Museums, company lobbies and town halls keep asking us for a robot that greets visitors and walks them to a desk or an exhibit.
We need a guided tour and reception robot, without arms, that works all day among the public.

1. Volume: 600 a year. Works cost: at most EUR 4,000 each, with tooling spread over three years.
2. We assemble service robots on benches with hand tools, two people to a line. Tooling that only pays back over tens of thousands of parts is out.
3. It turns on the spot within a 500 mm circle, stays under 1,400 mm high in every pose, and weighs at most 45 kg.
4. It leads at 1 m/s indoors, climbs ramps of 1:12, crosses sills of 8 mm, and works from 0 to 40 °C.
5. It finds its way among people and never rolls over a stair edge.
6. It runs 10 hours on a charge at a mean draw of 46 W. The battery is 25.2 V nominal, like the rest of our fleet.
7. It recharges within 8 hours by itself at our existing docks: 27 V, 7.4 A, with sprung contacts 52 and 78 mm above the floor that meet the robot's back.
8. It talks, listens and shows a face on a screen. While it stands, it can show that face up to 75 degrees to either side, and square to the eyes of a seated visitor (1.2 m) or a standing one (1.7 m), 1 m away.
9. A push of 25 N from any side, 1.1 m up, must not tip it. If the face moves against the body, no gap may trap a finger (ISO 13854).
10. An emergency stop halts it within 0.7 m from full speed on the level and holds it on the ramp. Staff can then roll it away by hand.
11. A technician changes the battery in 15 minutes without taking covers off.

---

**Standing firm on wheels that must grip**

Two needs pull against each other. A push of 25 N at 1.1 m is 27.5 N m, which asks for wide, firm supports. Sills and ramps ask for driven wheels that never lose the floor. The 500 mm circle limits both, so I take a round base of 450 mm.

I put two driven wheels on the middle line, so that the robot turns on the spot, and four casters near the rim, two ahead and two behind. One caster ahead and one behind would be cheaper, but then only the sprung wheels resist a sideways push. The robot would lean until a wheel had used its 10 mm of travel at 165 mm from the middle, which is 3.5 degrees. Driven wheels fixed to the frame also lose: the casters would bridge a dip and leave a tyre hanging.

So each wheel has its own slide. An aluminium carrier runs on two hardened 12 mm guides, with two springs of 1.9 N/mm above it. Each spring is 64 mm long free and 49 mm fitted, so it gives 29 N. A wheel then bears 2 × 28.7 N plus its own 3.8 kg, or 95 N, and still 57 N at the bottom of a 10 mm dip. The casters keep about 185 N. The wheel stands 40 mm outside its guides, and plain bushes could drag under that moment, so I use long ball bushings.

The 8 mm sill sets the caster. With 63 mm wheels and about 101 N on the front pair, the thrust is 101 × √(31.5² − 23.5²) / 23.5 = 90 N. On 190 N of tyre load that needs a friction of 0.47. Casters of 50 mm would need 0.57.

I choose 140 mm hub motors of 5 N m rated. The sill takes 90 N × 0.07 m / 2 = 3.2 N m from each, and the ramp only 1.1 N m. A geared motor beside the wheel would have to share the 67 mm between battery strap and wheel with the carrier and its guides. At 164 rpm the hubs give 1.2 m/s.

The chassis is two laser-cut steel plates, 6 and 5 mm, held apart by six posts and the four guides. Steel here is cheap weight in the right place. The battery hangs lowest, in the middle.

**Seeing past its own body**

The lidar needs a free plane near the floor. On top of the head it would miss feet and bags, and a clear ring round the body would be a costly optical part that scratches. I leave an open slot 35 mm high between base and body, with the lidar 137 mm ahead of the middle. It sees about 230 degrees. The column behind it carries everything above, so the body shells carry nothing but themselves.

The column is two 20 × 40 mm aluminium H profiles. The 25 N push gives about 24 N m at their foot, under 20 MPa even across the tapped holes and with the gussets ignored.

A depth camera in the base sees the floor from 0.3 m ahead. Five ultrasonic sensors cover glass and the back. Eight floor sensors sit on the caster bridges and look out under the hem, one on each side of every caster.

**Turning the face**

The whole robot could turn to show its face, but then lidar and camera would look away from the route. A fixed screen cannot suit both 1.2 m and 1.7 m eyes. So the head pans 90 degrees each way and leans back between 5 and 35 degrees.

Both axes use the same 32 mm gear motor, 1.5 N m rated, with a brake, behind steel spur pairs:

- Pan: 1.5 × 72/20 × 0.95 = 5.1 N m. A 25 N push square on the edge of the face asks 25 × 0.165 = 4.1 N m. Slantwise on a lower corner it asks 25 × 0.225 = 5.6 N m, which the brake holds at rest with 0.06 × 45 × 3.6 = 9.7 N m.
- Tilt: 1.5 × 48/20 × 0.95 = 3.4 N m. The 2 kg head, about 112 mm ahead of its axis, asks 2.2 N m. Without power the brake holds 0.06 × 45 × 2.4 = 6.5 N m.

The head rides on two levers that leave a domed cap through one opening. A hood on the head covers that opening at every angle, 2.5 mm off the smooth dome, and the rest of the head's back stays 25 mm or more away. The turning cap stands 1 mm above the neck. The leads rise through the 16 mm bore of the pan shaft and between the levers, so nothing winds round the outside.

**When someone hits the stop**

The button on the back of the neck opens the motor relay and drops the spring-applied brakes in both hubs. These give 2 × 2.5 / 0.07 = 71 N, or 1.9 m/s², so just under 0.4 m from 1.2 m/s. The 1:12 ramp pulls with 31 N. A second button beside it frees both brakes while it is held, fed straight from the pack through its own fuse. With the pack out, or its protection tripped, that feed alone would leave the brakes on, so a release battery of eight lithium cells on the left pillar stands in. It gives 24 V and 1.4 Ah, and the two brakes take 10 W, or 0.42 A.

**Skin, bench and cost**

Eleven outer pieces are moulded in ABS. Thermoformed skins need cheaper tools, but each would want trimming and glued-on bosses, 600 times a year. The moulds must earn their price over 1,800 robots, but bosses, laps and ribs come free. Brackets and plates are laser-cut and bent, with no dies of their own. Turned and milled parts stay small. Motors, sensors, computers and display are bought.

Assembly goes upward: bottom plate, casters, guides, wheel units, springs, wheel driver, top plate with column and computer, skirt, power board, release battery, neck, head, then the shells. The wheel leads have slack for the travel, and the leads of the ultrasonic sensors cross above the top plate, away from the tyres. The neck is built aside and held by four screws from below. For service the rear shell bares the fuses and the power board, and the pack drops out through a door under the base.

**Check against the brief**

- Volume and tooling: not shown. Nothing needs a stamping or die-casting tool, but quotes must prove that eleven moulds pay back over 1,800 robots. If they don't, the large shells must be thermoformed.
- Bench work: to be tried by two people. One holds the top plate down on its springs, with 4 × 28.7 = 115 N, while the other drives its screws.
- Cost: not costed. Direct-drive hubs, one neck motor type and die-free brackets serve it, but parts, moulds and hours must still be added up against the EUR 4,000.
- Size: met. The base is 450 mm across and the charging strips reach 227.5 mm from the middle, of 250 allowed. The head keeps within about 225 mm. Height is 1,220 mm at rest and about 1,247 mm looking up, under 1,400.
- Mass: met, 38 kg of 45.
- Speed and ramp: met, 1.2 m/s for 1, and 1.1 of the rated 5 N m a wheel. In bends the controller must keep to 1.2 m/s² sideways, a radius of 1.2 m at full speed.
- Sill: to be tested. It depends on friction, 0.47 for the front casters and √(70² − 62²) / 62 = 0.52 for the driven wheels' own climb, which a wet floor may not give. If they slip, the tyres need a grippier tread.
- Temperature: to be tested at 0 and 40 °C, once the heat inside the shells is worked out.
- Finding its way and stair edges: to be tested. The floor sensors should find an edge at least 45 mm before a caster does. Backward, and over floor the camera has not seen, it is held to 0.3 m/s. From full speed 45 mm is too short if the camera misses an edge, so it keeps to 0.3 m/s within 1 m of mapped stairs too, and stops from that in 38 mm. A stair that is missing from the map still rests on the camera. That stays open until a second sensor, not in the model yet, watches the floor beyond the 0.55 m of a full stop.
- Running time: met with a new pack, 13 h. Cells of 2.6 Ah would give 25.2 V × 18.2 Ah = 459 Wh, and 459 / 46 = 9.97 h, before ageing and the low-voltage cut-off. An eighth row of cells would take nearly 10 of the 32 mm in which the motor leads bend on each side. So I use cells of 3.4 Ah: 7 × 3.4 × 25.2 = 600 Wh, or 13 h new and 10.4 h after losing a fifth. The cut-off takes its share of that too, so the hours of an aged pack are still to be measured.
- Battery voltage: met, 25.2 V.
- Charging: to be tested. 23.8 Ah / 4 A = 6.0 h, plus the taper. Awake, the electronics would keep about 35 W, or 1.4 A, for themselves and make that 23.8 / 2.6 = 9.2 h, so computers and screen sleep on the dock. The strips sit at 52 and 78 mm. Whether the docks have a beacon for the infrared receiver must be asked.
- Talking and listening: speakers and six microphones are fitted; to be tested in a noisy hall.
- Facing people: met, 90 degrees each way for 75. The eyes ask for a lean of about 7 to 29 degrees, and it has 5 to 35.
- Tipping: to be tested. I estimate 31 N at the worst head position. At 25 N it leans 2.3 degrees, the price of wheels that follow the floor.
- Finger gaps: drawn at 2.5 mm or less at the dome and neck, 25 mm or more elsewhere. The standard asks for 25 mm, so the tolerances must be added up before release; if they eat into it, the head arms must be longer, and the hood with them.
- Stopping: to be tested; just under 0.4 m, or about 0.55 m with the slowest delays. Holding on the ramp: met, 71 N against 31 N.
- Rolling by hand: met, at about 15 N, with a live pack or without. The release battery alone frees the brakes for 1.4 / 0.42 = 3.3 h in all.
- Battery change: to be timed. Four screws, but they sit under the base. Nobody should lift 38 kg or catch the pack, so the technicians need a lift that the robot rolls onto, with a tray under the door. Both have still to be designed or bought.

design.py (build123d, millimetres) builds the pieces and their assembly, and ends with product, the parts list, where each made piece names the folder of its shop programs. Its other words: bodies: what moves as one, the first standing still; joins: how the copies of a body hold; joints: a tree, each at 0 in the pose drawn; stops: copies that meet at the end of a range; couples: gears, screws, belts and cables; rolls: how it runs on the floor; springs: their two ends; cables: drawn only; order: each copy with the way it comes from, and how far; show: about six seconds of the product at work; along: threaded on before the wire is fixed; yearly: how many are made in a year; spec: the ratings, loads, sizes and flows of such a product; drives: what moves each axis; tolerances: datums, sizes and fits that matter, by piece. Part 1 of 4:

FILE: design.py
"""Guided tour reception robot: two sprung hub wheels, four casters, a lidar slot and a head that pans and tilts."""

import math
from functools import cache

from build123d import *


# Skin: a body of revolution, as rows of (radius, height). The face looks toward -Y.
HEM = (225, 20)
BODY_ROWS = [(223.6, 100), (222.5, 120), (217.4, 140), (202.6, 170), (186.3, 200), (167, 240), (151.3, 280), (138.6, 325),
             (130.7, 375), (127.8, 430), (127.8, 500), (130.8, 600), (135.7, 700), (139, 780)]
NECK_ROWS = [(139, 790.6), (137, 810), (130.4, 835), (115.5, 870), (100.5, 910), (90, 950), (83.8, 992)]
WALL, NECK_WALL, HEAD_WALL = 3.5, 3, 2.5
SEAM = 0.6
LAP_W, LAP_DEPTH, LAP_PLAY, LAP_FROM = 3, 1.9, 0.2, 242  # shells and side covers meet in half laps
RIB, RIB_ARC, RIB_LEVELS, KNEE_RIB = (2, 7), 90, (400, 480, 560, 640, 705), 275
DRAFT = 1

# Lidar slot, side covers and band
DECK_Z, CEILING_Z, SLOT_BACK, DECK_EDGE = 198, 233, -48, 5
SLOT_SCREW = (156.5, 216)
SLOT_END = [(146.5, DECK_Z), (134, CEILING_Z)]
SLOT_DRAFT = 0.6
FLANK_ROWS = [(103, 106), (116, 122), (122, 146), (117, 178), (109, 200), (96, 238), (82, 280), (73, 320), (68, 360), (66.5, 420),
              (65, 484), (57, 538), (48, 564), (32, 590), (0, 614)]
FLANK_FROM, FLANK_TO, FLANK_FLARE = 60, 280, 4
BAND_Z, BAND_H, BAND_R = 770, 20, 139.3
BAND_BORE, BAND_FLANGE, BAND_SCREW_R, BAND_RIBS = 112, 2, 120, 8
SHELL_TOP = BAND_Z - 1.4  # the shells lap over a lip of the band, with room for their shrinkage

# Openings of the skirt
LIDAR_Y, LIDAR_D = -137, 76
WINDOW_W, WINDOW_H, WINDOW_R, WINDOW_T = 82, 25, 11, 1.5
WINDOW_AT, WINDOW_LEAN, RECESS_FLARE, RECESS_BLEND = (0, -198.5, 162), 25, (8, 11), 6
SONAR_Z, SONAR_PITCH, SONAR_D, SONAR_RING = 63, 23.5, 14, 18
SONAR_FRONT = (-45, 0, 45)
SONAR_REAR = (135, 225)
DECK_OPENING, DECK_OPENING_Y = (184, 202), 59
DECK_WELLS = [(x, y) for x in (-114, 114) for y in (12, 96)]
LINER_SCREWS, LINER_TAB = [(x, -28) for x in (-100, 100)], 18
STRIP_Z, STRIP_W, STRIP_T, STRIP_ARC, STRIP_SCREW_ARC = (52, 78), 12, 3, 22, 7
STRIP_BUSH, STRIP_COLLAR = (6, 3.8), (9, 1)
BUTTON_ANGLE, SOCKET_ANGLE, DOCK_ANGLE, PANEL_Z = 159, 201, 180, 96

# Fixings of the shells, hatch and vents
SHELL_LEVELS, SIDE_LEVELS = (345, 680), (390, 545)
FRONT_BOSS, REAR_WELL, SIDE_WELL = (82, -82), (67, 98), (106, 36)
KICK_BOSS = (184, 55)  # a kick on a side cover lands on the edge of the top plate
BOSS_D, PILOT_D, WELL_D, WELL_FLOOR = 8.4, 3.3, 9.5, 2.5
HATCH_W, HATCH_TOP, HATCH_R, HATCH_SCREW, HATCH_SEAT = 150, 305, 20, (42, 250), 134
VENT_PITCH, VENT_W, FAN_Z = 8, 3.5, 250
SPEAKER_X, SPEAKER_Z = 40, 745

# Neck
NECK_PLATE_Z, NECK_PLATE_T, NECK_PLATE_R = 975, 5, 78
NECK_MOUTH_R, NECK_SCREW_R = 62, 70
STOP_Z, STOP_HOLE, RELEASE_ANGLE, RELEASE_DEPTH = 838, 22.3, 32, 38  # IEC 60947-5-1 panel holes for the stop button and the brake release
TILT_Z, CAP_R, CAP_Z, CAP_LEAN = 1045, 80, 993, 4
# One opening takes both levers and lets an RJ45 plug through between them: its width, its floor above the tilt axis, and its rear edge
CAP_OPENING_W, CAP_OPENING_Z, CAP_OPENING_Y = 48, 43, -4.5
CAP_SCREWS = (90, 210, 330)

# Head, in its own frame: Z out of the face, Y up the face
FACE_ROWS = [(165.5, 0), (165, 23), (162.5, 47), (159.5, 64.5), (155.2, 79), (149.7, 90), (142.2, 99.7), (132.3, 107.4), (117.5, 113.2),
             (91.5, 116.6), (56, 117.6), (0, 118)]
# Outside its hood the back of the head stays 25 from neck and cap, from stop to stop (ISO 13854, finger)
FACE_LEAN, FACE_OUT, FACE_UP = 15, 149, 21.5
FACE_T, RIM, BEZEL_DEPTH = 2, 2.1, 14
FACE_TAPE, TAPE_SPOTS = (100, 14, 1), [(80, 97), (149, 0)]
BACK_ROWS = [(2.4, -14.6), (0.3, -22), (-4, -29), (-12, -35.5), (-24, -39.9), (-42, -42)]
# The hood covers the cap's opening from stop to stop; its gap to the smooth cap is under half the 5.6 child probe of IEC 61032.
# Its underside, the radius of its crown and its rear end are measured from the tilt axis
HOOD_W, HOOD_UNDER, HOOD_R, HOOD_END, HOOD_CORNERS, HOOD_GAP = 72, -10, 84, 3, (16, 8), 2.5
MIC_PAD, MIC_PAD_T, MIC_GAP, MIC_PITCH, MIC_PORT, MIC_DUCT = (92, 16, 2), 4, 3.3, 40, 2, 3.5
PANEL = (270, 160, 5.5)  # 11.6 inch 16:9 display
HEAD_VENT, HEAD_VENT_ROWS = (44, 3), (50, 58, 66)
HEAD_CAMERAS = [(-22, 99), (22, 99)]
HEAD_SCREWS = [(x, y) for x in (-146, 146) for y in (-54, 54)]
FRAME_Z, FRAME_T = -16, 3

# Chassis
SHEET, HEAVY_SHEET = 2, 3
BOTTOM_Z, BOTTOM_T, BOTTOM_R = 24, 6, 220
TOP_Z, TOP_T, TOP_R = 155, 5, 190
FLOOR, UPPER = BOTTOM_Z + BOTTOM_T, TOP_Z + TOP_T
POST_D, POSTS = 16, [(-155, -86), (155, -86), (-155, 86), (155, 86), (0, -112), (0, 158)]
HARNESS_HOLE, LEAD_NOTCH = (56, 36), (32, 171)
CLIP, CLIP_RISE, CLIP_BORE = (12, 12, 1.5), 4.4, 5.4  # adhesive cable clips: their base, and the height and room of the lead

# Drive wheels and their suspension: each wheel is sprung on its own, and follows the floor whatever the other does
WHEEL_D, WHEEL_W, TRACK, TRAVEL = 140, 45, 330, 10
AXLE_D, AXLE_FLATS, AXLE_END, AXLE_Z = 16, 14, 108, WHEEL_D / 2
BRAKE_DRUM = (70, 10)
GUIDE_X, GUIDE_Y, GUIDE_D = 125, 45, 12
CARRIER, CARRIER_R, CARRIER_Z, CAP_STEP = (30, 120, 61), 6, 43, 52
AXLE_CAP, CLAMP_Y = (30, 48, 12), 16
BUSH_D, BUSH_L = 21, 57  # LM12LUU linear ball bushings, which the wheel's thrust doesn't make drag
SEAT_FLANGE, SEAT_NOSE, BUFFER, BUMP_D = (26, 2), (19.4, 4), (26, 3), 18
# 29 N each as fitted. With their own weight the wheels bear 190 N and leave 185 N to the casters,
# which stay down under 25 N on the screen and under 2.2 m/s2 of braking
SPRING_D, SPRING_WIRE, SPRING_COILS, SPRING_FREE = 24, 2, 8, 64
CARRIER_TOP = CARRIER_Z + CARRIER[2]
SPRING_SEAT = CARRIER_TOP + SEAT_FLANGE[1]
BUMP_Z = SPRING_SEAT + SEAT_NOSE[1] + TRAVEL

# Casters: a step of 10 takes 108 N of thrust, for which the tyres need a friction of 0.57
CASTER_X, CASTER_Y, CASTER_D, CASTER_W, TRAIL = 92, 149, 63, 18, 12
REAR_CASTER = (82, 155)
CASTER_H, CASTER_STEM, CASTER_WELL, WELL_MOUTH = 78, (10, 16), 92, (132, 16)
BRIDGE_SPAN, BRIDGE_FOOT, BRIDGE_W, BRIDGE_T, BRIDGE_SCREW, BRIDGE_NOTCH = 48, 77, 44, 4, 69, (12, 42)
# A floor sensor on each leg of each bridge looks outward under the hem, so that every caster has one ahead of it on either side
FLOOR_SENSOR, FLOOR_SENSOR_HOLES, FLOOR_EYE, FLOOR_LEAN = (31, 20, 11), (12.7, 3), (5, 52), 40

# Battery and electronics of the base
BATTERY, BATTERY_PAD, PAD_T, PAD_SQUEEZE = (146, 138, 72), (100, 120, 6), 4, 1
STRAP_SPAN, STRAP_FOOT, STRAP_L, STRAP_SCREW = 73.5, 97, 200, (88, 50)
BATTERY_SOCKET, DOOR, DOOR_SCREW = (-44, 52), (164, 194, 8), (66, 82)  # the pack drops out through the bottom plate
FINGER_NOTCH = (44, 22)
BATTERY_Z = BOTTOM_Z
STRAP_Z = BATTERY_Z + BATTERY[2] + PAD_T - PAD_SQUEEZE
DRIVER, DRIVER_Y, DRIVER_HOLES, DRIVER_STANDOFF = (136, 92, 26), -52, (62, 26), (7.1, 4, 6)
BOARD_T, STANDOFF = 1.6, 8
COMPUTER, COMPUTER_Y, COMPUTER_HOLES = (112, 104, 38), 90, (45, 58)
RACK_SPAN, RACK_FOOT, RACK_Z, RACK_FROM, RACK_SCREWS = 60, 80, 204, 44, (72, (58, 112))
CONTROLLER, CONTROLLER_Y, CONTROLLER_HOLES = (96, 64), 80, (43, 27)
FAN, FAN_T, FAN_HOLES = 50, 10, 20
LIDAR_Z, LIDAR_BASE, LIDAR_HEAD = 181, 20, 25
LIDAR_SPAN, LIDAR_FOOT, LIDAR_SCREW, LIDAR_HOLES = 40, 61, 53, (20, 13)
# The depth camera looks level; its view, 29 degrees up and down, clears the opening in the skirt and shows the floor and its edges from 0.3 m ahead
DEPTH_CAMERA, CAMERA_AT, CAMERA_HOLES, CAMERA_SCREWS = (90, 25, 25), (0, -163, 163), 22.5, [(-18, -136), (18, -136)]

# Column: two 20 x 40 profiles, whose tapped holes set the height of every bracket
PILLAR_X, PILLAR, PILLAR_FLANGE, PILLAR_WEB = 45, (20, 40), 10, 5
PILLAR_OUT, PILLAR_BACK, PILLAR_HOLE_Y = PILLAR_X + PILLAR[0] / 2, PILLAR[1] / 2, (PILLAR[1] - PILLAR_FLANGE) / 2
POWER_BOARD, POWER_Z, POWER_HOLES, POWER_SPACER = (156, 112), 467, (PILLAR_X, 50), 10
FUSE_AT, FUSE_PEG = (-46, 19), 2.4  # the holder of the main fuse
CHARGER, CHARGER_Z = (102, 38, 24), 300
RELEASE_PACK = (142, 36, 18)  # two rows of four CR123A cells, taped to the outside of the left pillar
GUSSET_FOOT, GUSSET_TOP, GUSSET_W, GUSSET_SCREW, GUSSET_LEVELS = 82, 262, 76, (72, 26), (185, 248)
BRACKET_H, TIE_X, SHOULDER_T, SHOULDER_R, SHOULDER_HOLE = 26, 7, 4, 128, 40
SPEAKER, SPEAKER_Y, SPEAKER_HOLES = (64, 40, 46), 88, 22
AMPLIFIER, AMPLIFIER_Y, AMPLIFIER_HOLES = (56, 36), -78, 24
NECK_POST_D, NECK_POST_R = 12, 54

# Pan and tilt: module 1 spur pairs behind 45:1 planetary gear motors
MODULE, PINION_TEETH, PAN_TEETH, TILT_TEETH, FACE_WIDTH, BACKLASH = 1, 20, 72, 48, 8, 0.1
PINION_HUB, TILT_HUB, HUB_L = 15, 20, 9
MOTOR_D, MOTOR_L, MOTOR_PILOT, MOTOR_SHAFT, MOTOR_HOLES, MOTOR_BRAKE = 32, 78, 16, (6, 24), 13, (22, 9)
PAN_RANGE, TILT_RANGE, OVERRUN, TILT_OVERRUN = 90, (-10, 20), 5, 2
PAN_BEARING, PAN_BORE, PAN_FLANGE, PAN_SPIGOT, PAN_BOLT_R = (25, 37, 7), 16, (50, 9), 24, 18  # 6805 ball bearings
HOUSING_Z, HOUSING_D, HOUSING_FLANGE, HOUSING_SPIGOT, HOUSING_BOLT_R = 940, 46, (58, 12), (42, 4), 25
TABLE_Z, TABLE_T, TABLE_R, TABLE_ARM = 1000, 6, 54, 20
STOP_R, STOP_POST, STOP_SLEEVE = 46, (12, 14), (15, 11.6, 10)
YOKE_W, YOKE_T, YOKE_Y, YOKE_TOP = 66, 6, (-28, 54), 1065
TILT_BEARING, TILT_GEAR_X, TILT_STOP = (10, 19, 5), 36, (24, -45)  # F6800 flanged ball bearings
LEVER_X, LEVER_T, LEVER_HUB, LEVER_REACH, LEVER_PAD = 18, 8, 11, 72, (44, 70)
LEVER_NOTCH, ARM_HOLES, CROSS_PIN = (15.5, 29), (48.5, 65.5), (3, 20)
SPOKE_R, SPOKE_ARC, PAD_BACK = 70, (34, 47.5), 54  # the part of a lever that passes through the cap
DOWEL_D, ARM_DOWEL, ARM_DOWEL_OUT, PAN_DOWEL_L = 4, 16, 6, 28  # ISO 2338 dowel pins
DOWEL_PRESS, DOWEL_SLIP = DOWEL_D - 0.02, DOWEL_D + 0.1
PAN_SEAT, TILT_SEAT = PAN_BEARING[1] - 0.02, TILT_BEARING[1] - 0.01  # light press fits of the outer rings
PAN_CENTRES, TILT_CENTRES = (MODULE * (PINION_TEETH + teeth) / 2 for teeth in (PAN_TEETH, TILT_TEETH))
ARM_L = FACE_OUT + FRAME_Z - FRAME_T - LEVER_REACH

# Inside the head. The pads stand just clear of the display as its back stop, so that nothing presses the face window off its tape
HEAD_FRAME, CAMERA_TAB, LENS_HOLES, DISPLAY_PAD, DISPLAY_PAD_T = (306, 130), (80, 109), 9, (20, 100, 3), 8
MAIN_BOARD, MAIN_X, MAIN_HOLES, HEAT_SINK = (100, 72), 82, (46, 32), (70, 50, 12)
MODEM, MODEM_X, MODEM_HOLES, HEAD_STANDOFF = (56, 34), -72, 24, 6

LOW = (Align.CENTER, Align.CENTER, Align.MIN)
HIGH = (Align.CENTER, Align.CENTER, Align.MAX)
CUT, KEEP = Mode.SUBTRACT, Mode.INTERSECT
CLEAR = {2: 2.4, 3: 3.4, 4: 4.5, 5: 5.5, 6: 6.6, 10: 10.5}  # clearance holes to ISO 273
CLINCH = {3: (4.2, 6.3, 1.5), 4: (5.4, 7.9, 2)}  # self-clinching nuts: hole, body, height


def tan(degrees):
    return math.tan(math.radians(degrees))


def polar(radius, degrees, centre=(0, 0)):
    return (centre[0] + radius * math.cos(math.radians(degrees)), centre[1] + radius * math.sin(math.radians(degrees)))


def ring(radius, count, start=0, centre=(0, 0)):
    return [polar(radius, start + 360 * k / count, centre) for k in range(count)]


def corners(x, y):
    return [(a, b) for a in (-x, x) for b in (-y, y)]


def facing(origin, normal):
    """A place whose Z points along the normal."""
    return Plane(origin, z_dir=normal).location


def smooth(rows, ends=None):
    """A fair curve through the rows, with its end directions if they are given."""
    run = [sum(math.dist(a, b) for a, b in zip(rows[:k], rows[1:k + 1])) for k in range(len(rows))]
    return Edge.make_spline(rows, ends and [Vector(way).normalized() for way in ends], parameters=run, scale=False)


def inset(rows, depth, ends=None):
    """The rows of an outline, moved inward along its normal."""
    curve = smooth(rows, ends)
    ways = [curve.tangent_at(Vector(row)) for row in rows]
    return [(r - depth * way.Y, z + depth * way.X) for (r, z), way in zip(rows, ways)]


def skirt_radius(z):
    """Radius of the upright part of the skirt."""
    (r0, z0), (r1, z1) = HEM, BODY_ROWS[0]
    return r0 + (r1 - r0) * (z - z0) / (z1 - z0)


def on_skirt(angle, z, out=0, across=0):
    """A place on the skirt, its angle counted from straight ahead, with Z pointing outward and Y up."""
    return Rot(0, 0, angle) * Pos(across, -skirt_radius(z) - out, z) * Rot(90, 0, 0)


def cones(places, d, length, draft=DRAFT):
    """Drafted pins that grow from their tips, at the places, along each place's Z."""
    return [place * Solid.make_cone(d / 2, d / 2 + length * tan(draft), length) for place in places]


def flared(place, width, height, radius, length, draft=DRAFT):
    """A rounded oblong that grows by its draft along the place's Z."""
    more = length * tan(draft)
    with BuildPart() as p:
        for z, grow in ((0, 0), (length, more)):
            with BuildSketch(Plane(place).offset(z)):
                RectangleRounded(width + 2 * grow, height + 2 * grow, radius + grow)
        loft(ruled=True)
    return p.part


def bosses(places, d, pilot, length):
    """Hollow bosses for tapping screws. Each grows along its place's Z until it meets the wall."""
    pins = cones([place * Pos(0, 0, length) * Rot(180, 0, 0) for place in places], pilot - 2 * length * tan(0.5), length + 1, 0.5)
    return [boss - pin for boss, pin in zip(cones(places, d, length), pins)]


@cache
def skin(depth=0):
    """The body from under the hem into the band, that far under its surface."""
    ends = [(skirt_radius(1) - skirt_radius(0), 1), (0.035, 1)]
    rows, foot = inset(BODY_ROWS, depth, ends), (skirt_radius(0) - depth, 0)
    with BuildPart() as p:
        with BuildSketch(Plane.YZ):
            with BuildLine():
                Polyline((0, rows[-1][1]), (0, 0), foot, rows[0])
                add(smooth(rows, ends))
                Line(rows[-1], (0, rows[-1][1]))
            make_face()
        revolve(axis=Axis.Z)
    return p.part


def layer(z0, z1, y0=-300, y1=300):
    return Solid.make_box(600, y1 - y0, z1 - z0, Plane((-300, y0, z0)))


@cache
def flank(side, gap):
    """The room of one side cover, seen from the side: a leaf with a level foot that flares outward."""
    with BuildPart() as p:
        for x, grow in ((FLANK_FROM, -FLANK_FLARE / 3), (FLANK_TO, FLANK_FLARE * 2 / 3)):
            rows = inset(FLANK_ROWS, -gap - grow)
            rows[0], rows[-1] = (rows[0][0], FLANK_ROWS[0][1] - gap - grow), (0, FLANK_ROWS[-1][1] + 1.2 * (gap + grow))
            with BuildSketch(Plane.YZ.offset(side * x)):
                with BuildLine():
                    Spline(rows)
                    Spline([(-y, z) for y, z in rows])
                    Line(rows[0], (-rows[0][0], rows[0][1]))
                make_face()
        loft(ruled=True)
    return p.part


def beyond(side, x):
    return Solid.make_box(200, 600, 900, Plane((x if side > 0 else -x - 200, -300, 0)))


WINDOW = Pos(WINDOW_AT) * Rot(90 - WINDOW_LEAN, 0, 0)


def recess(depth=0):
    """The soft hollow round the depth window. Inside, its brow is filled upward so that the core draws."""
    with BuildPart() as p:
        for z, k in ((-depth, 0), (2 * WINDOW_T + 9, 1.6)):
            wide, high = (k * flare + 0.5 + depth * (0.5 + 0.9 * bool(k)) for flare in RECESS_FLARE)
            brow = 2.2 * depth * bool(k)
            with BuildSketch(Plane(WINDOW).offset(z)):
                with Locations((0, brow)):
                    RectangleRounded(WINDOW_W + 2 * wide, WINDOW_H + 2 * (high + brow), WINDOW_R + high)
        loft(ruled=True)
    return p.part


def camera_opening():
    return flared(Pos(WINDOW_AT) * Pos(0, 10, -1) * Rot(90, 0, 0), WINDOW_W - 10, WINDOW_H - 11, 6, 40)


def deck_wells(depth):
    return cones([Pos(x, y, UPPER + WALL - depth) for x, y in DECK_WELLS], 12 + 2 * depth * 0.8, DECK_Z - UPPER - WALL + 1 + depth)


@cache
def skirt_body():
    """The skirt with its deck, wells and bosses, before the side covers and the window take their room."""
    with BuildPart() as outer:
        add(skin())
        add(layer(HEM[1], DECK_Z), mode=KEEP)
        fillet(outer.faces().sort_by(Axis.Z)[-1].edges(), DECK_EDGE)
        add(recess(), mode=CUT)
        fillet([edge for face in outer.faces() for wire in face.inner_wires() for edge in wire.edges()], RECESS_BLEND)
    with BuildPart() as room:
        add(skin(WALL))
        add(layer(10, DECK_Z - WALL), mode=KEEP)
        fillet(room.faces().sort_by(Axis.Z)[-1].edges(), DECK_EDGE - WALL)
        add([recess(WALL), *deck_wells(WALL)], mode=CUT)
        add(cones([Pos(x, y, DECK_Z - 14) for x, y in LINER_SCREWS], BOSS_D, 12), mode=CUT)
    with BuildPart() as p:
        add(outer.part)
        add([room.part, *deck_wells(0)], mode=CUT)
        add(cones([Pos(x, y, DECK_Z - 12) for x, y in LINER_SCREWS], PILOT_D - 0.1, 13, 0.5), mode=CUT)
        add(flared(Pos(0, DECK_OPENING_Y, DECK_Z - 5), *DECK_OPENING, 35, 6), mode=CUT)
        add(cones([Pos(0, LIDAR_Y, DECK_Z - 4)], LIDAR_D + 2, 5), mode=CUT)
        add(cones([Pos(x, y, UPPER - 1) for x, y in DECK_WELLS], CLEAR[5], WALL + 2), mode=CUT)
    return p.part


def skirt_gap(side):
    return flank(side, SEAM / 2) & beyond(side, SLOT_END[0][0] - 0.5)


SONARS = [*SONAR_FRONT, *SONAR_REAR]
STRIP_SCREWS = [(180 + turn, z) for z in STRIP_Z for turn in (-STRIP_SCREW_ARC, STRIP_SCREW_ARC)]
SONAR_HOLES, SONAR_SINK = [on_skirt(a, SONAR_Z, 0, s * SONAR_PITCH / 2) for a in SONARS for s in (-1, 1)], SONAR_RING + 1
SKIRT_HOLES = [*((on_skirt(a, z, 1), STRIP_BUSH[0] + 0.2) for a, z in STRIP_SCREWS),
               *((on_skirt(a, PANEL_Z, 1), d) for a, d in ((BUTTON_ANGLE, 19.2), (SOCKET_ANGLE, 16.2), (DOCK_ANGLE, 12.2)))]


def make_skirt():
    with BuildPart() as p:
        add(skirt_body())
        add([skirt_gap(-1), skirt_gap(1), camera_opening()], mode=CUT)
        for place, d in SKIRT_HOLES:
            with Locations(place):
                Cylinder(d / 2, 8, align=HIGH, mode=CUT)
        with Locations(*SONAR_HOLES):
            CounterSinkHole(SONAR_D / 2 + 1.1, SONAR_SINK / 2, depth=7, counter_sink_angle=90)
    return p.part


def ribs(way, levels):
    """Hoops inside the front or the rear shell."""
    (root, high), line = RIB, smooth(BODY_ROWS)
    with BuildPart() as p:
        for z in levels:
            r = line.distance_to_with_closest_points(Edge.make_line((0, z), (300, z)))[1].X - WALL
            thin = root / 2 - high * tan(DRAFT)
            with BuildSketch(Plane.XZ.rotated((0, 0, 90 * way - RIB_ARC / 2))):
                Polygon((r - high, z - thin), (r + 1, z - root / 2), (r + 1, z + root / 2), (r - high, z + thin), align=None)
            revolve(axis=Axis.Z, revolution_arc=RIB_ARC)
    return p.part.solids()


def flank_rebate(side):
    """The room in a shell for the tongue of a side cover."""
    return flank(side, LAP_W) & skin(LAP_DEPTH) & layer(LAP_FROM - SEAM, BAND_Z)


# Above the side covers the front shell's tongue lies in the rear shell
CROWN_LAP = (FLANK_ROWS[-1][1] + 8, SHELL_TOP - 8)


def make_front_shell():
    x, y = FRONT_BOSS
    tips = [facing((s * x, y, z), (0, -1, 0)) for s in (-1, 1) for z in SHELL_LEVELS]
    with BuildPart() as room:
        add(skin(WALL))
        add([*bosses(tips, BOSS_D, PILOT_D, 32), *ribs(-1, (KNEE_RIB, *RIB_LEVELS))], mode=CUT)
    with BuildPart() as p:
        add(skin())
        add(layer(CEILING_Z, SHELL_TOP, y1=-SEAM / 2), mode=KEEP)
        add(skin(LAP_DEPTH + LAP_PLAY) & layer(*CROWN_LAP, -SEAM, LAP_W - SEAM))
        add(room.part, mode=CUT)
        add([flank(-1, SEAM / 2), flank(1, SEAM / 2)], mode=CUT)
        add([flank_rebate(-1), flank_rebate(1)], mode=CUT)
    return p.part


def wells(spots, y, depth):
    """Screw wells that open to the back; with a depth, the bosses that they are sunk in."""
    return cones([facing((x, y + WELL_FLOOR * (1 - depth), z), (0, 1, 0)) for x, z in spots], WELL_D + 2 * WELL_FLOOR * depth, 50)


def vents(x, z, length, count, y):
    return [flared(Pos(x, y, z + VENT_PITCH * (k - (count - 1) / 2)) * Rot(-90, 0, 0), length, VENT_W - 0.5, 1.2, 50, 0.6) for k in range(count)]


def hatch_room(gap):
    low = DECK_Z - 2 * HATCH_R
    return flared(Pos(0, 100, (HATCH_TOP + low) / 2) * Rot(-90, 0, 0), HATCH_W + 2 * gap, HATCH_TOP - low + 2 * gap, HATCH_R + gap, 130)


REAR_WELLS = [(s * REAR_WELL[0], z) for s in (-1, 1) for z in SHELL_LEVELS]
HATCH_WELLS = [(s * HATCH_SCREW[0], HATCH_SCREW[1]) for s in (-1, 1)]


def speaker_vents():
    return [vent for s in (-1, 1) for vent in vents(s * SPEAKER_X, SPEAKER_Z, 40, 4, 105)]


def hatch_vents():
    return vents(0, FAN_Z, 50, 7, 135)


def make_rear_shell():
    with BuildPart() as p:
        add(skin())
        add(layer(DECK_Z, SHELL_TOP, y0=SEAM / 2), mode=KEEP)
        add(skin(WALL).cut(*wells(REAR_WELLS, REAR_WELL[1], 1), *ribs(1, RIB_LEVELS)), mode=CUT)
        add(wells(REAR_WELLS, REAR_WELL[1], 0), mode=CUT)
        add(cones([facing((x, REAR_WELL[1] - 1, z), (0, 1, 0)) for x, z in REAR_WELLS], CLEAR[5], 5), mode=CUT)
        add([flank(-1, SEAM / 2), flank(1, SEAM / 2), hatch_room(SEAM / 2), *speaker_vents()], mode=CUT)
        add([flank_rebate(-1), flank_rebate(1)], mode=CUT)
        add(skin(LAP_DEPTH) & layer(FLANK_ROWS[-1][1] - 8, CROWN_LAP[1] + 1, -1, LAP_W), mode=CUT)
    return p.part


def make_hatch():
    with BuildPart() as p:
        add(skin())
        add(layer(DECK_Z + SEAM / 2, BAND_Z), mode=KEEP)
        add(hatch_room(-SEAM / 2), mode=KEEP)
        add(skin(WALL).cut(*wells(HATCH_WELLS, HATCH_SEAT, 1)), mode=CUT)
        add([*wells(HATCH_WELLS, HATCH_SEAT, 0), *hatch_vents()], mode=CUT)
        add(cones([facing((x, HATCH_SEAT - 1, z), (0, 1, 0)) for x, z in HATCH_WELLS], CLEAR[4], 5), mode=CUT)
    return p.part


def slot_end(side, depth):
    """The end of the lidar slot, drafted toward the side."""
    with BuildPart() as p:
        for x in (100, 280):
            grow = depth + (x - SLOT_SCREW[0]) * tan(SLOT_DRAFT)
            with BuildSketch(Plane.YZ.offset(side * x)):
                with Locations((SLOT_BACK + grow, (DECK_Z + CEILING_Z) / 2)):
                    Rectangle(250, CEILING_Z - DECK_Z + 2 * grow, align=(Align.MAX, Align.CENTER))
        loft(ruled=True)
    return p.part


def slot_middle(side, gap=0):
    """The part of the slot that the deck and the liner wall in."""
    (x0, z0), (x1, z1) = SLOT_END
    lean = (x1 - x0) / (z1 - z0)
    with BuildPart() as p:
        with BuildSketch(Plane.XZ):
            Polygon(*[(side * x, z) for x, z in ((0, z0 - 5), (x0 - 5 * lean + gap, z0 - 5), (x1 + 5 * lean + gap, z1 + 5), (0, z1 + 5))][::side], align=None)
        extrude(amount=300, both=True)
    return p.part


def slot_screw(side):
    return facing((side * SLOT_SCREW[0], SLOT_BACK, SLOT_SCREW[1]), (0, -1, 0))


def side_seats(side, out):
    return [facing((side * (SIDE_WELL[0] + out), SIDE_WELL[1], z), (side, 0, 0)) for z in SIDE_LEVELS]


def side_wells(side, depth):
    """Screw wells behind the widest line of the body; with a depth, the bosses that they are sunk in."""
    return cones(side_seats(side, WELL_FLOOR * (1 - depth)), WELL_D + 2 * WELL_FLOOR * depth, 30)


@cache
def side_cover_body(side):
    tips = [facing((side * KICK_BOSS[0], s * KICK_BOSS[1], TOP_Z + TOP_T / 2), (side, 0, 0)) for s in (-1, 1)]
    with BuildPart() as room:
        add(skin(WALL))
        add([slot_end(side, WALL) - slot_middle(side), *bosses(tips, BOSS_D, PILOT_D, 24), *side_wells(side, 1)], mode=CUT)
    with BuildPart() as p:
        add(skin())
        add(flank(side, -SEAM / 2), mode=KEEP)
        add(flank(side, LAP_W - SEAM) & skin(LAP_DEPTH + LAP_PLAY) & layer(LAP_FROM, BAND_Z))
        add(room.part, mode=CUT)
        add([slot_end(side, 0), *side_wells(side, 0)], mode=CUT)
        add(cones(side_seats(side, -1), CLEAR[5], 5), mode=CUT)
    return p.part


def side_cover(side):
    with BuildPart() as p:
        add(side_cover_body(side))
        with Locations(slot_screw(side)):
            CounterSinkHole(CLEAR[4] / 2, 4.5, depth=6, counter_sink_angle=90)
    return p.part


def make_left_cover():
    return side_cover(-1)


def make_right_cover():
    return side_cover(1)


BAND_SEAT = BAND_Z + 4


def make_band():
    inner, top, seat = BAND_R - NECK_WALL, BAND_Z + BAND_H, BAND_SEAT
    lean = BAND_H * tan(0.6)
    with BuildPart() as p:
        with BuildSketch(Plane.XZ) as s:
            Polygon((BAND_R + lean, BAND_Z), (BAND_R, top), (inner + lean, top), (inner, seat + BAND_FLANGE), (BAND_BORE + 0.1, seat + BAND_FLANGE),
                    (BAND_BORE, seat), (inner - 4.1, seat), (inner - 4, BAND_Z - 6), (inner - 1.8, BAND_Z - 6), (inner - 1.7, seat), (inner, seat), (inner + 0.1, BAND_Z), align=None)
            fillet(s.vertices().filter_by(lambda v: BAND_BORE + 1 < v.X < BAND_R - 1 and BAND_Z + 1 < v.Y < top - 1), 0.75)
        revolve(axis=Axis.Z)
        # Ribs whose ends centre the neck cover
        for z1, r, wide in ((top + 6, inner - 1.2, 2.4), (top - 1, inner + 1, 2.2)):
            for angle in range(0, 360, 360 // BAND_RIBS):
                for z, less in ((seat + 1, 0), (z1, abs(z1 - seat - 1) * tan(0.6))):
                    with BuildSketch(Plane.XY.offset(z).rotated((0, 0, angle + 22.5))):
                        with Locations((r - 2.5, 0)):
                            Rectangle(5 - 2 * less, wide - 2 * less)
                loft(ruled=True)
        add(cones([Pos(x, y, seat - 1) for x, y in ring(BAND_SCREW_R, 4, 45)], CLEAR[4], 5), mode=CUT)
    return p.part


@cache
def neck_skin(depth=0):
    ends = [(-0.03, 1), (-0.1, 1)]
    rows = inset(NECK_ROWS, depth, ends)
    rows[0], rows[-1] = (rows[0][0], NECK_ROWS[0][1] - bool(depth)), (rows[-1][0], NECK_ROWS[-1][1])
    with BuildPart() as p:
        with BuildSketch(Plane.XZ):
            with BuildLine():
                add(smooth(rows, ends))
                Polyline(rows[-1], (0, rows[-1][1]), (0, rows[0][1]), rows[0])
            make_face()
        revolve(axis=Axis.Z)
    return p.part


NECK_TOP = NECK_PLATE_Z + NECK_PLATE_T
STOP_LEAN = 19
STOP_BUTTON = Pos(0, 129.4, STOP_Z) * Rot(STOP_LEAN - 90, 0, 0)
RELEASE_BUTTON = Rot(0, 0, RELEASE_ANGLE) * STOP_BUTTON


@cache
def neck_cover_body():
    with BuildPart() as p:
        add(neck_skin())
        add(neck_skin(NECK_WALL) & layer(BAND_Z, NECK_TOP), mode=CUT)
        add(cones([Pos(0, 0, NECK_TOP + NECK_WALL)], 2 * (NECK_ROWS[-1][0] - 2.2), 12), mode=CUT)
        fillet(p.edges().filter_by_position(Axis.Z, NECK_TOP - 0.1, NECK_TOP + NECK_WALL + 0.1).filter_by(lambda edge: edge.is_closed), 0.75)
        add(cones([Pos(0, 0, NECK_TOP - 1)], 2 * NECK_MOUTH_R, 5), mode=CUT)
        add(cones([Pos(x, y, NECK_TOP - 1) for x, y in ring(NECK_SCREW_R, 4)], CLEAR[4], 5), mode=CUT)
    return p.part


def make_neck_cover():
    with BuildPart() as p:
        add(neck_cover_body())
        with Locations(STOP_BUTTON, RELEASE_BUTTON):
            Cylinder(STOP_HOLE / 2, 14, mode=CUT)
    return p.part


def cap_radius(z, depth=0):
    """Radius of the cap's straight part."""
    return (CAP_R - depth) / math.cos(math.radians(CAP_LEAN)) + (TILT_Z - z) * tan(CAP_LEAN)


@cache
def dome(depth=0):
    r, low = CAP_R - depth, CAP_Z - bool(depth)
    with BuildPart() as p:
        with BuildSketch(Plane.YZ):
            with BuildLine():
                arc = CenterArc((0, TILT_Z), r, CAP_LEAN, 90 - CAP_LEAN)
                Polyline(arc @ 1, (0, low), (cap_radius(low, depth), low), arc @ 0)
            make_face()
        revolve(axis=Axis.Z)
    return p.part


def cap_opening():
    return flared(Pos(0, CAP_OPENING_Y - CAP_R / 2, TILT_Z + CAP_OPENING_Z), CAP_OPENING_W, CAP_R, 2, CAP_R, 0.6)


CAP_SCREW_PLACES = [Rot(0, 0, a) * Pos(cap_radius(TABLE_Z + TABLE_T / 2) - 0.25, 0, TABLE_Z + TABLE_T / 2) * Rot(0, 90, 0) for a in CAP_SCREWS]


@cache
def neck_cap_body():
    with BuildPart() as p:
        add(dome())
        add([dome(NECK_WALL), cap_opening()], mode=CUT)
    return p.part


def make_neck_cap():
    with BuildPart() as p:
        add(neck_cap_body())
        with Locations(*CAP_SCREW_PLACES):
            CounterSinkHole(CLEAR[3] / 2, 3.4, depth=5, counter_sink_angle=90)
    return p.part


TILT = Pos(0, 0, TILT_Z) * Rot(90 - FACE_LEAN, 0, 0)
HEAD = TILT * Pos(0, FACE_UP, FACE_OUT)


def face_outline(z, grow=0):
    """The outline of the face, made larger by so much on each side."""
    a, b = FACE_ROWS[0][0], FACE_ROWS[-1][1]
    quarter = [(x * (a + grow) / a, y * (b + grow) / b) for x, y in FACE_ROWS]
    half = quarter + [(-x, y) for x, y in quarter[-2:0:-1]]
    points = [(x, y, z) for x, y in half + [(-x, -y) for x, y in half]]
    steps = [math.dist(p, q) for p, q in zip(FACE_ROWS, FACE_ROWS[1:])]
    steps = (steps + steps[::-1]) * 2
    return Face(Wire([Edge.make_spline(points, periodic=True, parameters=[sum(steps[:k]) for k in range(len(steps) + 1)])]))


def face_slab(z0, grow0, z1, grow1):
    with BuildPart() as p:
        loft([face_outline(z0, grow0), face_outline(z1, grow1)], ruled=True)
    return p.part


TAPE_Z = -FACE_T - FACE_TAPE[2]
LEDGE = TAPE_Z - HEAD_WALL


def make_head_front():
    with BuildPart() as p:
        add(face_slab(-BEZEL_DEPTH, RIM + 0.3, 0, RIM))
        add(face_slab(TAPE_Z, 0.4, 1, 0.5), mode=CUT)
        add(face_slab(-BEZEL_DEPTH - 1, RIM - 2, LEDGE, RIM - 2.3), mode=CUT)
        add(face_slab(-BEZEL_DEPTH - 1, RIM - 0.75, LAP_W - BEZEL_DEPTH, RIM - 0.85), mode=CUT)
        add(cones([Pos(x, y, FRAME_Z) for x, y in HEAD_SCREWS], 6, LEDGE - FRAME_Z + 1))
        add(cones([Pos(x, y, LEDGE) * Rot(180, 0, 0) for x, y in HEAD_SCREWS], 2.2, 12, 0.5), mode=CUT)
        add(flared(Pos(0, 0, LEDGE - 1), PANEL[0] + 1, PANEL[1] + 1, 1.5, 5), mode=CUT)
        add(cones([Pos(x, y, LEDGE - 1) for x, y in HEAD_CAMERAS], 10, 5), mode=CUT)
    return p.part


@cache
def head_skin(depth=0):
    rows = []
    for k, (grow, z) in enumerate(BACK_ROWS):
        before, after = BACK_ROWS[max(k - 1, 0)], BACK_ROWS[min(k + 1, len(BACK_ROWS) - 1)]
        lean = math.atan2(before[0] - after[0], before[1] - after[1]) if k else 0
        rows.append(face_outline(z + depth * math.sin(lean) + (bool(depth) and not k), grow - depth * math.cos(lean)))
    with BuildPart() as p:
        loft(rows)
    return p.part


def hood(depth):
    """It reaches from the back of the head over the top of the cap."""
    end, root = HOOD_END - FACE_OUT, BACK_ROWS[-1][1] + 1 + 2 * depth
    with BuildPart() as p:
        for z in (end - bool(depth), root):
            grow = (z - end) * tan(DRAFT) - depth
            with BuildSketch(Plane((0, -FACE_UP, z))) as s:
                with Locations((0, HOOD_UNDER - grow)):
                    Rectangle(HOOD_W + 2 * grow, 2 * HOOD_R, align=(Align.CENTER, Align.MIN))
                Circle(HOOD_R + grow, mode=KEEP)
                for row, radius in zip((0, -1), HOOD_CORNERS):
                    fillet(s.vertices().group_by(Axis.Y)[row], radius + grow)
        loft(ruled=True)
    return p.part


def cap_clearance(more=0):
    return Pos(0, -FACE_UP, -FACE_OUT) * Rot(90, 0, 0) * Rot(0, 0, -90) * Solid.make_sphere(CAP_R + HOOD_GAP + more)


def head_wells(depth):
    seat = FRAME_Z - FRAME_T - 2.2 * (1 - depth)
    return cones([Pos(x, y, seat) * Rot(180, 0, 0) for x, y in HEAD_SCREWS], 6.5 + 4 * depth, 30)


def head_tongue():
    """It lies in the rebate of the head's front."""
    edge, tip = BACK_ROWS[0][1], LAP_W - SEAM - BEZEL_DEPTH
    return face_slab(edge - 0.5, RIM - 0.95, tip, RIM - 1.05) - face_slab(edge - 1, RIM - 2.05, tip + 1, RIM - 1.95)


# Two rows of three microphones listen through the crown of the head. Z points out through it
CROWN_FRONT, CROWN_REAR = (Vector(0, FACE_ROWS[-1][1] + grow, z) for grow, z in BACK_ROWS[1:3])
CROWN = Plane((CROWN_FRONT + CROWN_REAR) / 2, x_dir=(1, 0, 0), z_dir=(CROWN_FRONT - CROWN_REAR).cross(Vector(1, 0, 0))).location
MICS = [(k * MIC_PITCH, s * (CROWN_FRONT - CROWN_REAR).length / 2) for k in (-1, 0, 1) for s in (-1, 1)]
MIC_PORTS, MIC_PLUG = [CROWN * Pos(x, y, 0.5) for x, y in MICS], (MIC_PITCH / 2, 4.5)


@cache
def head_back_body():
    with BuildPart() as p:
        add([head_skin(), hood(0)])
        add(head_skin(HEAD_WALL).cut(*head_wells(1)), mode=CUT)
        add([hood(HEAD_WALL), cap_clearance(), *head_wells(0)], mode=CUT)
        add([flared(Pos(x, y, -38) * Rot(180, 0, 0), *HEAD_VENT, 1.2, 6, 0.6) for row in HEAD_VENT_ROWS for x, y in corners(MAIN_X, row)], mode=CUT)
        add(cones([Pos(x, y, FRAME_Z) * Rot(180, 0, 0) for x, y in HEAD_SCREWS], 3.2, 6), mode=CUT)
        add(head_tongue())
    return p.part


def make_head_back():
    with BuildPart() as p:
        add(head_back_body())
        holes(MIC_PORTS, MIC_PORT, HEAD_WALL + 2)
    return p.part


def make_depth_window():
    with BuildPart() as p:
        with BuildSketch():
            RectangleRounded(WINDOW_W, WINDOW_H, WINDOW_R)
        extrude(amount=WINDOW_T)
    return p.part


def bent(plane, path, t):
    """The section of a bent strip: its middle line, rounded to an inside radius of one thickness."""
    points = [Vector(p) for p in path]
    ways = [(b - a).normalized() for a, b in zip(points, points[1:])]
    sides = []
    for side in (1, -1):
        row = []
        for k, point in enumerate(points):
            before, after = ways[max(k - 1, 0)], ways[min(k, len(ways) - 1)]
            mean = (before + after).normalized()
            turn = before.cross(after).Z
            row.append((point + Vector(-mean.Y, mean.X) * (side * t / 2 / mean.dot(after)), 0 if abs(turn) < 1e-6 else t if turn * side > 0 else 2 * t))
        sides += row[::side]
    with BuildSketch(plane) as s:
        Polygon(*[tuple(p)[:2] for p, _ in sides[::-1]], align=None)
        for point, radius in sides:
            if radius:
                fillet(s.vertices().sort_by_distance(point)[0], radius)
    return s.sketch


def hat(span, foot, z0, z1, t):
    """The middle line of a hat section: half its clear span, half its width, and the heights of its two undersides."""
    half = [(span + t / 2, z1 + t / 2), (span + t / 2, z0 + t / 2), (foot, z0 + t / 2)]
    return [(-x, z) for x, z in half[::-1]] + half


def holes(places, d, depth=None):
    """Plain holes at the places: through the whole piece, or that far to each side of each place."""
    with Locations(*places):
        Cylinder(d / 2, 2 * (depth or 400), mode=CUT)


def blind(places, d, depth, core=None, drilled=None):
    """Blind holes under the places, with the drill's point; a thread lies on a deeper core hole."""
    core, drilled = core or d, drilled or depth
    with Locations(*places):
        Cylinder(d / 2, depth, align=HIGH, mode=CUT)
        Cylinder(core / 2, drilled, align=HIGH, mode=CUT)
    with Locations(*[place * Pos(0, 0, -drilled) for place in places]):
        Cone(0, core / 2, core / 2 * tan(31), align=HIGH, mode=CUT)


def turned(outline):
    """The section of a turned piece, from rows of (diameter, z)."""
    with BuildSketch(Plane.XZ) as s:
        Polygon(*[(d / 2, z) for d, z in outline], align=None)
    return s.sketch


def both_ends(z0, z1, x=0, y=0):
    return [Pos(x, y, z0) * Rot(180, 0, 0), Pos(x, y, z1)]


def shifted(spots, x=0, y=0):
    return [(a + x, b + y) for a, b in spots]


def upright(spots, z):
    return [Pos(x, y, z) for x, y in spots]


def inverted(spots, z):
    return [Pos(x, y, z) * Rot(180, 0, 0) for x, y in spots]


# ---------------------------------------------------------------- Chassis

GUIDES = corners(GUIDE_X, GUIDE_Y)

CASTERS = [(s * x, y) for s in (-1, 1) for x, y in ((CASTER_X, -CASTER_Y), REAR_CASTER)]
BRIDGES = [Pos(x, y, 0) * Rot(0, 0, math.degrees(math.atan2(y, x)) - 90) for x, y in CASTERS]
BRIDGE_SCREWS = [tuple((at * Pos(s * BRIDGE_SCREW, 0)).position)[:2] for at in BRIDGES for s in (-1, 1)]
PILLAR_ENDS = corners(PILLAR_X, PILLAR_HOLE_Y)
RACK_FEET = [(s * RACK_SCREWS[0], y) for s in (-1, 1) for y in RACK_SCREWS[1]]
COMPUTER_FEET = shifted(corners(*COMPUTER_HOLES), y=COMPUTER_Y)
LIDAR_FEET = [(s * LIDAR_SCREW, LIDAR_Y) for s in (-1, 1)]
BOTTOM_TAPS = {6: BRIDGE_SCREWS, 5: corners(*STRAP_SCREW), 4: corners(*DOOR_SCREW)}
TOP_TAPS = {5: DECK_WELLS + corners(*GUSSET_SCREW), 4: COMPUTER_FEET + RACK_FEET + LIDAR_FEET + CAMERA_SCREWS}
END_THREAD = (6, 14, 5, 18)  # thread, its depth, core hole, its depth


def make_bottom_plate():
    with BuildPart() as p:
        with BuildSketch() as s:
            Circle(BOTTOM_R)
            with Locations(*[at * Pos(0, CASTER_WELL / 2) for at in BRIDGES]):
                SlotCenterToCenter(CASTER_WELL, CASTER_WELL, rotation=90, mode=CUT)
            # The floor sensors look out through the wide mouth of each well
            with Locations(*[at * Pos(0, WELL_MOUTH[1]) for at in BRIDGES]):
                RectangleRounded(WELL_MOUTH[0], CASTER_WELL, 4, align=(Align.CENTER, Align.MIN), mode=CUT)
            with PolarLocations((TRACK - WHEEL_W) / 2 - 4, 2):
                RectangleRounded(BOTTOM_R, WHEEL_D - 4, 8, align=(Align.MIN, Align.CENTER), mode=CUT)
            fillet([v for v in s.vertices() if abs(math.hypot(v.X, v.Y) - BOTTOM_R) < 0.01], 4)
            RectangleRounded(BATTERY[0] + 2, BATTERY[1] + 2, 6, mode=CUT)
            with Locations((BATTERY_SOCKET[0], BATTERY[1] / 2)):
                RectangleRounded(24, 46, 5, mode=CUT)
            # Fingers grip the pack from both ends
            RectangleRounded(FINGER_NOTCH[0], BATTERY[1] + 2 * FINGER_NOTCH[1], 10, mode=CUT)
        extrude(amount=BOTTOM_T)
        holes(POSTS + GUIDES, CLEAR[6])
        for d, spots in BOTTOM_TAPS.items():
            holes(spots, d)
    return p.part


def make_top_plate():
    with BuildPart() as p:
        with BuildSketch():
            Circle(TOP_R)
            with Locations((0, -TOP_R)):
                RectangleRounded(DEPTH_CAMERA[0] + 12, 80, 6, mode=CUT)
            RectangleRounded(*HARNESS_HOLE, 12, mode=CUT)
            # Button and socket pass here with their leads when the skirt is lowered
            with Locations(*[Rot(0, 0, a) * Pos(0, -LEAD_NOTCH[1]) for a in (BUTTON_ANGLE, SOCKET_ANGLE)]):
                RectangleRounded(LEAD_NOTCH[0], 40, 8, align=(Align.CENTER, Align.MAX), mode=CUT)
        extrude(amount=TOP_T)
        holes(POSTS + GUIDES, CLEAR[6])
        holes(PILLAR_ENDS, CLEAR[5])
        for d, spots in TOP_TAPS.items():
            holes(spots, d)
    return p.part


def spacer(d, length):
    with BuildPart() as p:
        Cylinder(d / 2, length, align=LOW)
        chamfer(p.edges().filter_by(GeomType.CIRCLE), 0.5)
        blind(both_ends(0, length), *END_THREAD)
    return p.part


def make_post():
    return spacer(POST_D, TOP_Z - FLOOR)


def make_guide():
    """Hardened and ground shaft, g6. Its screws are tightened with the carrier in place, which sets the pitch of a pair."""
    return spacer(GUIDE_D, TOP_Z - FLOOR)


AXLE_SEAT = AXLE_Z - AXLE_FLATS / 2 - CARRIER_Z
CAP_SEAT = AXLE_SEAT + AXLE_FLATS - 0.5
CLAMP_SPOTS = [(0, -CLAMP_Y), (0, CLAMP_Y)]
BUSH_SPOTS, BUSH_SEAT = [(0, -GUIDE_Y), (0, GUIDE_Y)], BUSH_D - 0.02


def make_carrier():
    with BuildPart() as p:
        with BuildSketch():
            RectangleRounded(*CARRIER[:2], CARRIER_R)
        extrude(amount=CARRIER[2])
        with Locations((0, 0, CAP_SEAT)):
            Box(CARRIER[0], CAP_STEP, CARRIER[2], align=LOW, mode=CUT)
        with Locations((0, 0, AXLE_SEAT)):
            Box(CARRIER[0], AXLE_D + 0.1, CARRIER[2], align=LOW, mode=CUT)
        holes(BUSH_SPOTS, BUSH_SEAT)
        blind(upright(CLAMP_SPOTS, CAP_SEAT), *END_THREAD)
    return p.part


def make_axle_cap():
    with BuildPart() as p:
        Box(*AXLE_CAP, align=LOW)
        holes(CLAMP_SPOTS, CLEAR[6])
    return p.part


# The spring stands on the flange and so keeps seat and bushing in; the nose centres the spring and is the upper stop
SEAT_FIT, SEAT_BORE, SEAT_SPIGOT = BUSH_SEAT + 0.09, GUIDE_D + 1, CARRIER[2] - BUSH_L
SEAT_SHOULDER = SEAT_SPIGOT + SEAT_FLANGE[1]
SEAT_TOP = SEAT_SHOULDER + SEAT_NOSE[1]
SEAT_OUTSIDE = [(SEAT_FIT - 0.8, 0), (SEAT_FIT, 0.4), (SEAT_FIT, SEAT_SPIGOT), (SEAT_FLANGE[0], SEAT_SPIGOT), (SEAT_FLANGE[0], SEAT_SHOULDER),
                (SEAT_NOSE[0], SEAT_SHOULDER), (SEAT_NOSE[0], SEAT_TOP - 0.6), (SEAT_NOSE[0] - 1.2, SEAT_TOP)]


def make_spring_seat():
    with BuildPart() as p:
        revolve(turned([*SEAT_OUTSIDE, (SEAT_BORE + 0.6, SEAT_TOP), (SEAT_BORE, SEAT_TOP - 0.3), (SEAT_BORE, 0.3), (SEAT_BORE + 0.6, 0)]), Axis.Z)
    return p.part


def tube(outer, bore, length):
    with BuildPart() as p:
        Cylinder(outer / 2, length, align=LOW)
        Cylinder(bore / 2, length, align=LOW, mode=CUT)
    return p.part


def make_wheel_spring():
    return tube(SPRING_D, SPRING_D - 2 * SPRING_WIRE, TOP_Z - SPRING_SEAT)


# On a bridge Y points away from the middle of the robot. A sensor's eye lies at its origin and looks along its -Y; Z is the line of its screws
LEG_SENSORS = [Pos(s * (BRIDGE_SPAN + BRIDGE_T), *FLOOR_EYE) * Rot(FLOOR_LEAN, 0, 0) * Rot(90, s * 90, 0) for s in (-1, 1)]
FLOOR_SENSOR_SPOTS = [(s * FLOOR_SENSOR_HOLES[0], FLOOR_SENSOR_HOLES[1]) for s in (-1, 1)]
LEG_TAPS = [at * Pos(x, y) for at in LEG_SENSORS for x, y in FLOOR_SENSOR_SPOTS]


def make_caster_bridge():
    with BuildPart() as p:
        extrude(bent(Plane.XZ, hat(BRIDGE_SPAN, BRIDGE_FOOT, FLOOR, CASTER_H, BRIDGE_T), BRIDGE_T), BRIDGE_W / 2, both=True)
        # The feet stand back from the sensors' view
        with Locations((0, *BRIDGE_NOTCH)):
            Box(2 * BRIDGE_FOOT, BRIDGE_W, BRIDGE_NOTCH[1], align=(Align.CENTER, Align.MIN, Align.MAX), mode=CUT)
        holes([(-BRIDGE_SCREW, 0), (BRIDGE_SCREW, 0)], CLEAR[6])
        holes([(0, 0)], CLEAR[CASTER_STEM[0]])
        holes(LEG_TAPS, 3, BRIDGE_T + 1)
    return p.part


def make_battery_door():
    with BuildPart() as p:
        with BuildSketch():
            RectangleRounded(*DOOR)
        extrude(amount=HEAVY_SHEET)
        with Locations(*upright(corners(*DOOR_SCREW), HEAVY_SHEET)):
            CounterSinkHole(CLEAR[4] / 2, 4.5, counter_sink_angle=90)
    return p.part


DRIVER_SCREWS = shifted(corners(*DRIVER_HOLES), y=DRIVER_Y)
STANDOFF_D = 4.2  # hole for a self-clinching M3 standoff


def make_battery_strap():
    with BuildPart() as p:
        extrude(bent(Plane.XZ, hat(STRAP_SPAN, STRAP_FOOT, FLOOR, STRAP_Z, SHEET), SHEET), STRAP_L / 2, both=True)
        holes(corners(*STRAP_SCREW), CLEAR[5])
        holes(DRIVER_SCREWS, DRIVER_STANDOFF[0])
    return p.part


def make_battery_pad():
    with BuildPart() as p:
        with BuildSketch():
            RectangleRounded(*BATTERY_PAD)
        extrude(amount=PAD_T)
    return p.part


def make_lidar_bracket():
    with BuildPart() as p:
        extrude(bent(Plane.XZ, hat(LIDAR_SPAN, LIDAR_FOOT, UPPER, LIDAR_Z - SHEET, SHEET), SHEET), LIDAR_HOLES[1] + 7, both=True)
        holes([(-LIDAR_SCREW, 0), (LIDAR_SCREW, 0)], CLEAR[4])
        holes(corners(*LIDAR_HOLES), CLEAR[3])
    return p.part


CAMERA = Pos(CAMERA_AT) * Rot(90, 0, 0)
CAMERA_PLACES = [CAMERA * Pos(s * CAMERA_HOLES, 0, -SHEET) * Rot(180, 0, 0) for s in (-1, 1)]


def make_camera_bracket():
    y, z = CAMERA_AT[1] + SHEET / 2, TOP_Z - SHEET / 2
    with BuildPart() as p:
        extrude(bent(Plane.YZ, [(CAMERA_SCREWS[0][1] + 10, z), (y, z), (y, CAMERA_AT[2] + 10)], SHEET), CAMERA_HOLES + 7, both=True)
        holes(upright(CAMERA_SCREWS, z), CLEAR[4], 5)
        holes(CAMERA_PLACES, CLEAR[3], 5)
    return p.part


CONTROLLER_SCREWS = shifted(corners(*CONTROLLER_HOLES), y=CONTROLLER_Y)
FAN_PLACE = Pos(0, HATCH_SEAT - SHEET, FAN_Z) * Rot(90, 0, 0)
FAN_SCREWS = [FAN_PLACE * Pos(x, y) for x, y in corners(FAN_HOLES, FAN_HOLES)]
HATCH_NUTS = [FAN_PLACE * Pos(x, z - FAN_Z) for x, z in HATCH_WELLS]


def make_computer_bracket():
    back, z = HATCH_SEAT - 3 * SHEET, RACK_Z + SHEET / 2
    with BuildPart() as p:
        extrude(bent(Plane.XZ.offset(-RACK_FROM), hat(RACK_SPAN, RACK_FOOT, UPPER, RACK_Z, SHEET), SHEET), back - RACK_FROM, dir=(0, 1, 0))
        extrude(bent(Plane.YZ, [(back - 5, z), (HATCH_SEAT - SHEET / 2, z), (HATCH_SEAT - SHEET / 2, FAN_Z + 28)], SHEET), HATCH_SCREW[0] + 8, both=True)
        holes(RACK_FEET, CLEAR[4])
        holes(CONTROLLER_SCREWS, STANDOFF_D)
        holes([(0, CONTROLLER_Y)], FAN)
        holes([FAN_PLACE], FAN - 4, 5)
        holes(FAN_SCREWS, CLINCH[3][0], 5)
        holes(HATCH_NUTS, CLINCH[4][0], 5)
    return p.part


def board(size, spots):
    with BuildPart() as p:
        with BuildSketch():
            RectangleRounded(*size, 3)
        extrude(amount=BOARD_T)
        holes(spots, 3.2)
    return p.part


def make_power_board():
    with BuildPart() as p:
        add(board(POWER_BOARD, corners(*POWER_HOLES)))
        holes([FUSE_AT], FUSE_PEG)
    return p.part


def make_controller_board():
    return board(CONTROLLER, corners(*CONTROLLER_HOLES))


STRIP_R = skirt_radius(STRIP_Z[0] - STRIP_W / 2)
STRIP_HOLES = [Rot(0, 0, s * STRIP_SCREW_ARC) * Pos(0, STRIP_R + STRIP_T, 0) * Rot(-90, 0, 0) for s in (-1, 1)]


def make_charging_strip():
    with BuildPart() as p:
        with BuildSketch(Plane.XZ.rotated((0, 0, 90 - STRIP_ARC / 2))):
            with Locations((STRIP_R + STRIP_T / 2, 0)):
                Rectangle(STRIP_T, STRIP_W)
        revolve(axis=Axis.Z, revolution_arc=STRIP_ARC)
        with Locations(*STRIP_HOLES):
            CounterSinkHole(CLEAR[3] / 2, 3.4, depth=5, counter_sink_angle=90)
    return p.part


# It is longer than the skirt is thick, so that strip, bush, terminal and nut press on each other and not on the plastic
STRIP_BUSH_OUTSIDE = [(STRIP_BUSH[0] - 0.6, 0), (STRIP_BUSH[0], 0.3), STRIP_BUSH, (STRIP_COLLAR[0], STRIP_BUSH[1]), (STRIP_COLLAR[0], STRIP_BUSH[1] + STRIP_COLLAR[1])]
STRIP_BUSH_L = STRIP_BUSH_OUTSIDE[-1][1]


def make_strip_bush():
    with BuildPart() as p:
        revolve(turned([(0, 0), *STRIP_BUSH_OUTSIDE, (0, STRIP_BUSH_L)]), Axis.Z)
        holes([(0, 0)], CLEAR[3])
    return p.part


# ---------------------------------------------------------------- Column

LINER_Y = SLOT_BACK + WALL + 0.1
LINER_NUTS = [Pos(s * SLOT_SCREW[0], LINER_Y + SHEET, SLOT_SCREW[1]) * Rot(-90, 0, 0) for s in (-1, 1)]


def make_slot_liner():
    y, top, foot = LINER_Y + SHEET / 2, CEILING_Z + SHEET / 2, DECK_Z + SHEET / 2
    x, z = SLOT_SCREW
    half = [(x + 7, DECK_Z + 0.5), (x + 7, z + 5), (x - 6, CEILING_Z - 2 * SHEET)]
    with BuildPart() as p:
        extrude(bent(Plane.YZ, [(-170, top), (y, top), (y, z)], SHEET), SLOT_END[1][0] - 2, both=True)
        Cylinder(164.5, 600, mode=KEEP)
        with BuildSketch(Plane.XZ.offset(-LINER_Y)):
            Polygon(*half, *[(-a, b) for a, b in half[::-1]], align=None)
            with Locations(*[(tab, DECK_Z) for tab, _ in LINER_SCREWS]):
                Rectangle(LINER_TAB + 2 * SHEET, 6 * SHEET, mode=CUT)
        extrude(amount=-SHEET)
        for tab, end in LINER_SCREWS:
            extrude(bent(Plane.YZ.offset(tab), [(y, z), (y, foot), (end + 9, foot)], SHEET), LINER_TAB / 2, both=True)
        holes(LINER_SCREWS, CLEAR[4])
        holes(LINER_NUTS, CLINCH[4][0], 5)
    return p.part


def pillar_section():
    w, h = PILLAR
    with BuildSketch() as s:
        RectangleRounded(w, h, 1.5)
        with Locations((-(w + PILLAR_WEB) / 2, 0), ((w + PILLAR_WEB) / 2, 0)):
            RectangleRounded(w, h - 2 * PILLAR_FLANGE, 4, mode=CUT)
    return s.sketch


def on_pillar_side(z, out=0):
    """Both flanges of the right pillar's outer face."""
    return [Pos(PILLAR_OUT + out, s * PILLAR_HOLE_Y, z) * Rot(0, 90, 0) for s in (-1, 1)]


def on_pillar_backs(z, out=0):
    return [Pos(s * PILLAR_X, PILLAR_BACK + out, z) * Rot(-90, 0, 0) for s in (-1, 1)]


# Both pillars are alike: the holes in their sides go right through. Those in the back are (thread, its depth, core hole, its depth)
PILLAR_FOOT = Pos(PILLAR_X, 0, UPPER).inverse()
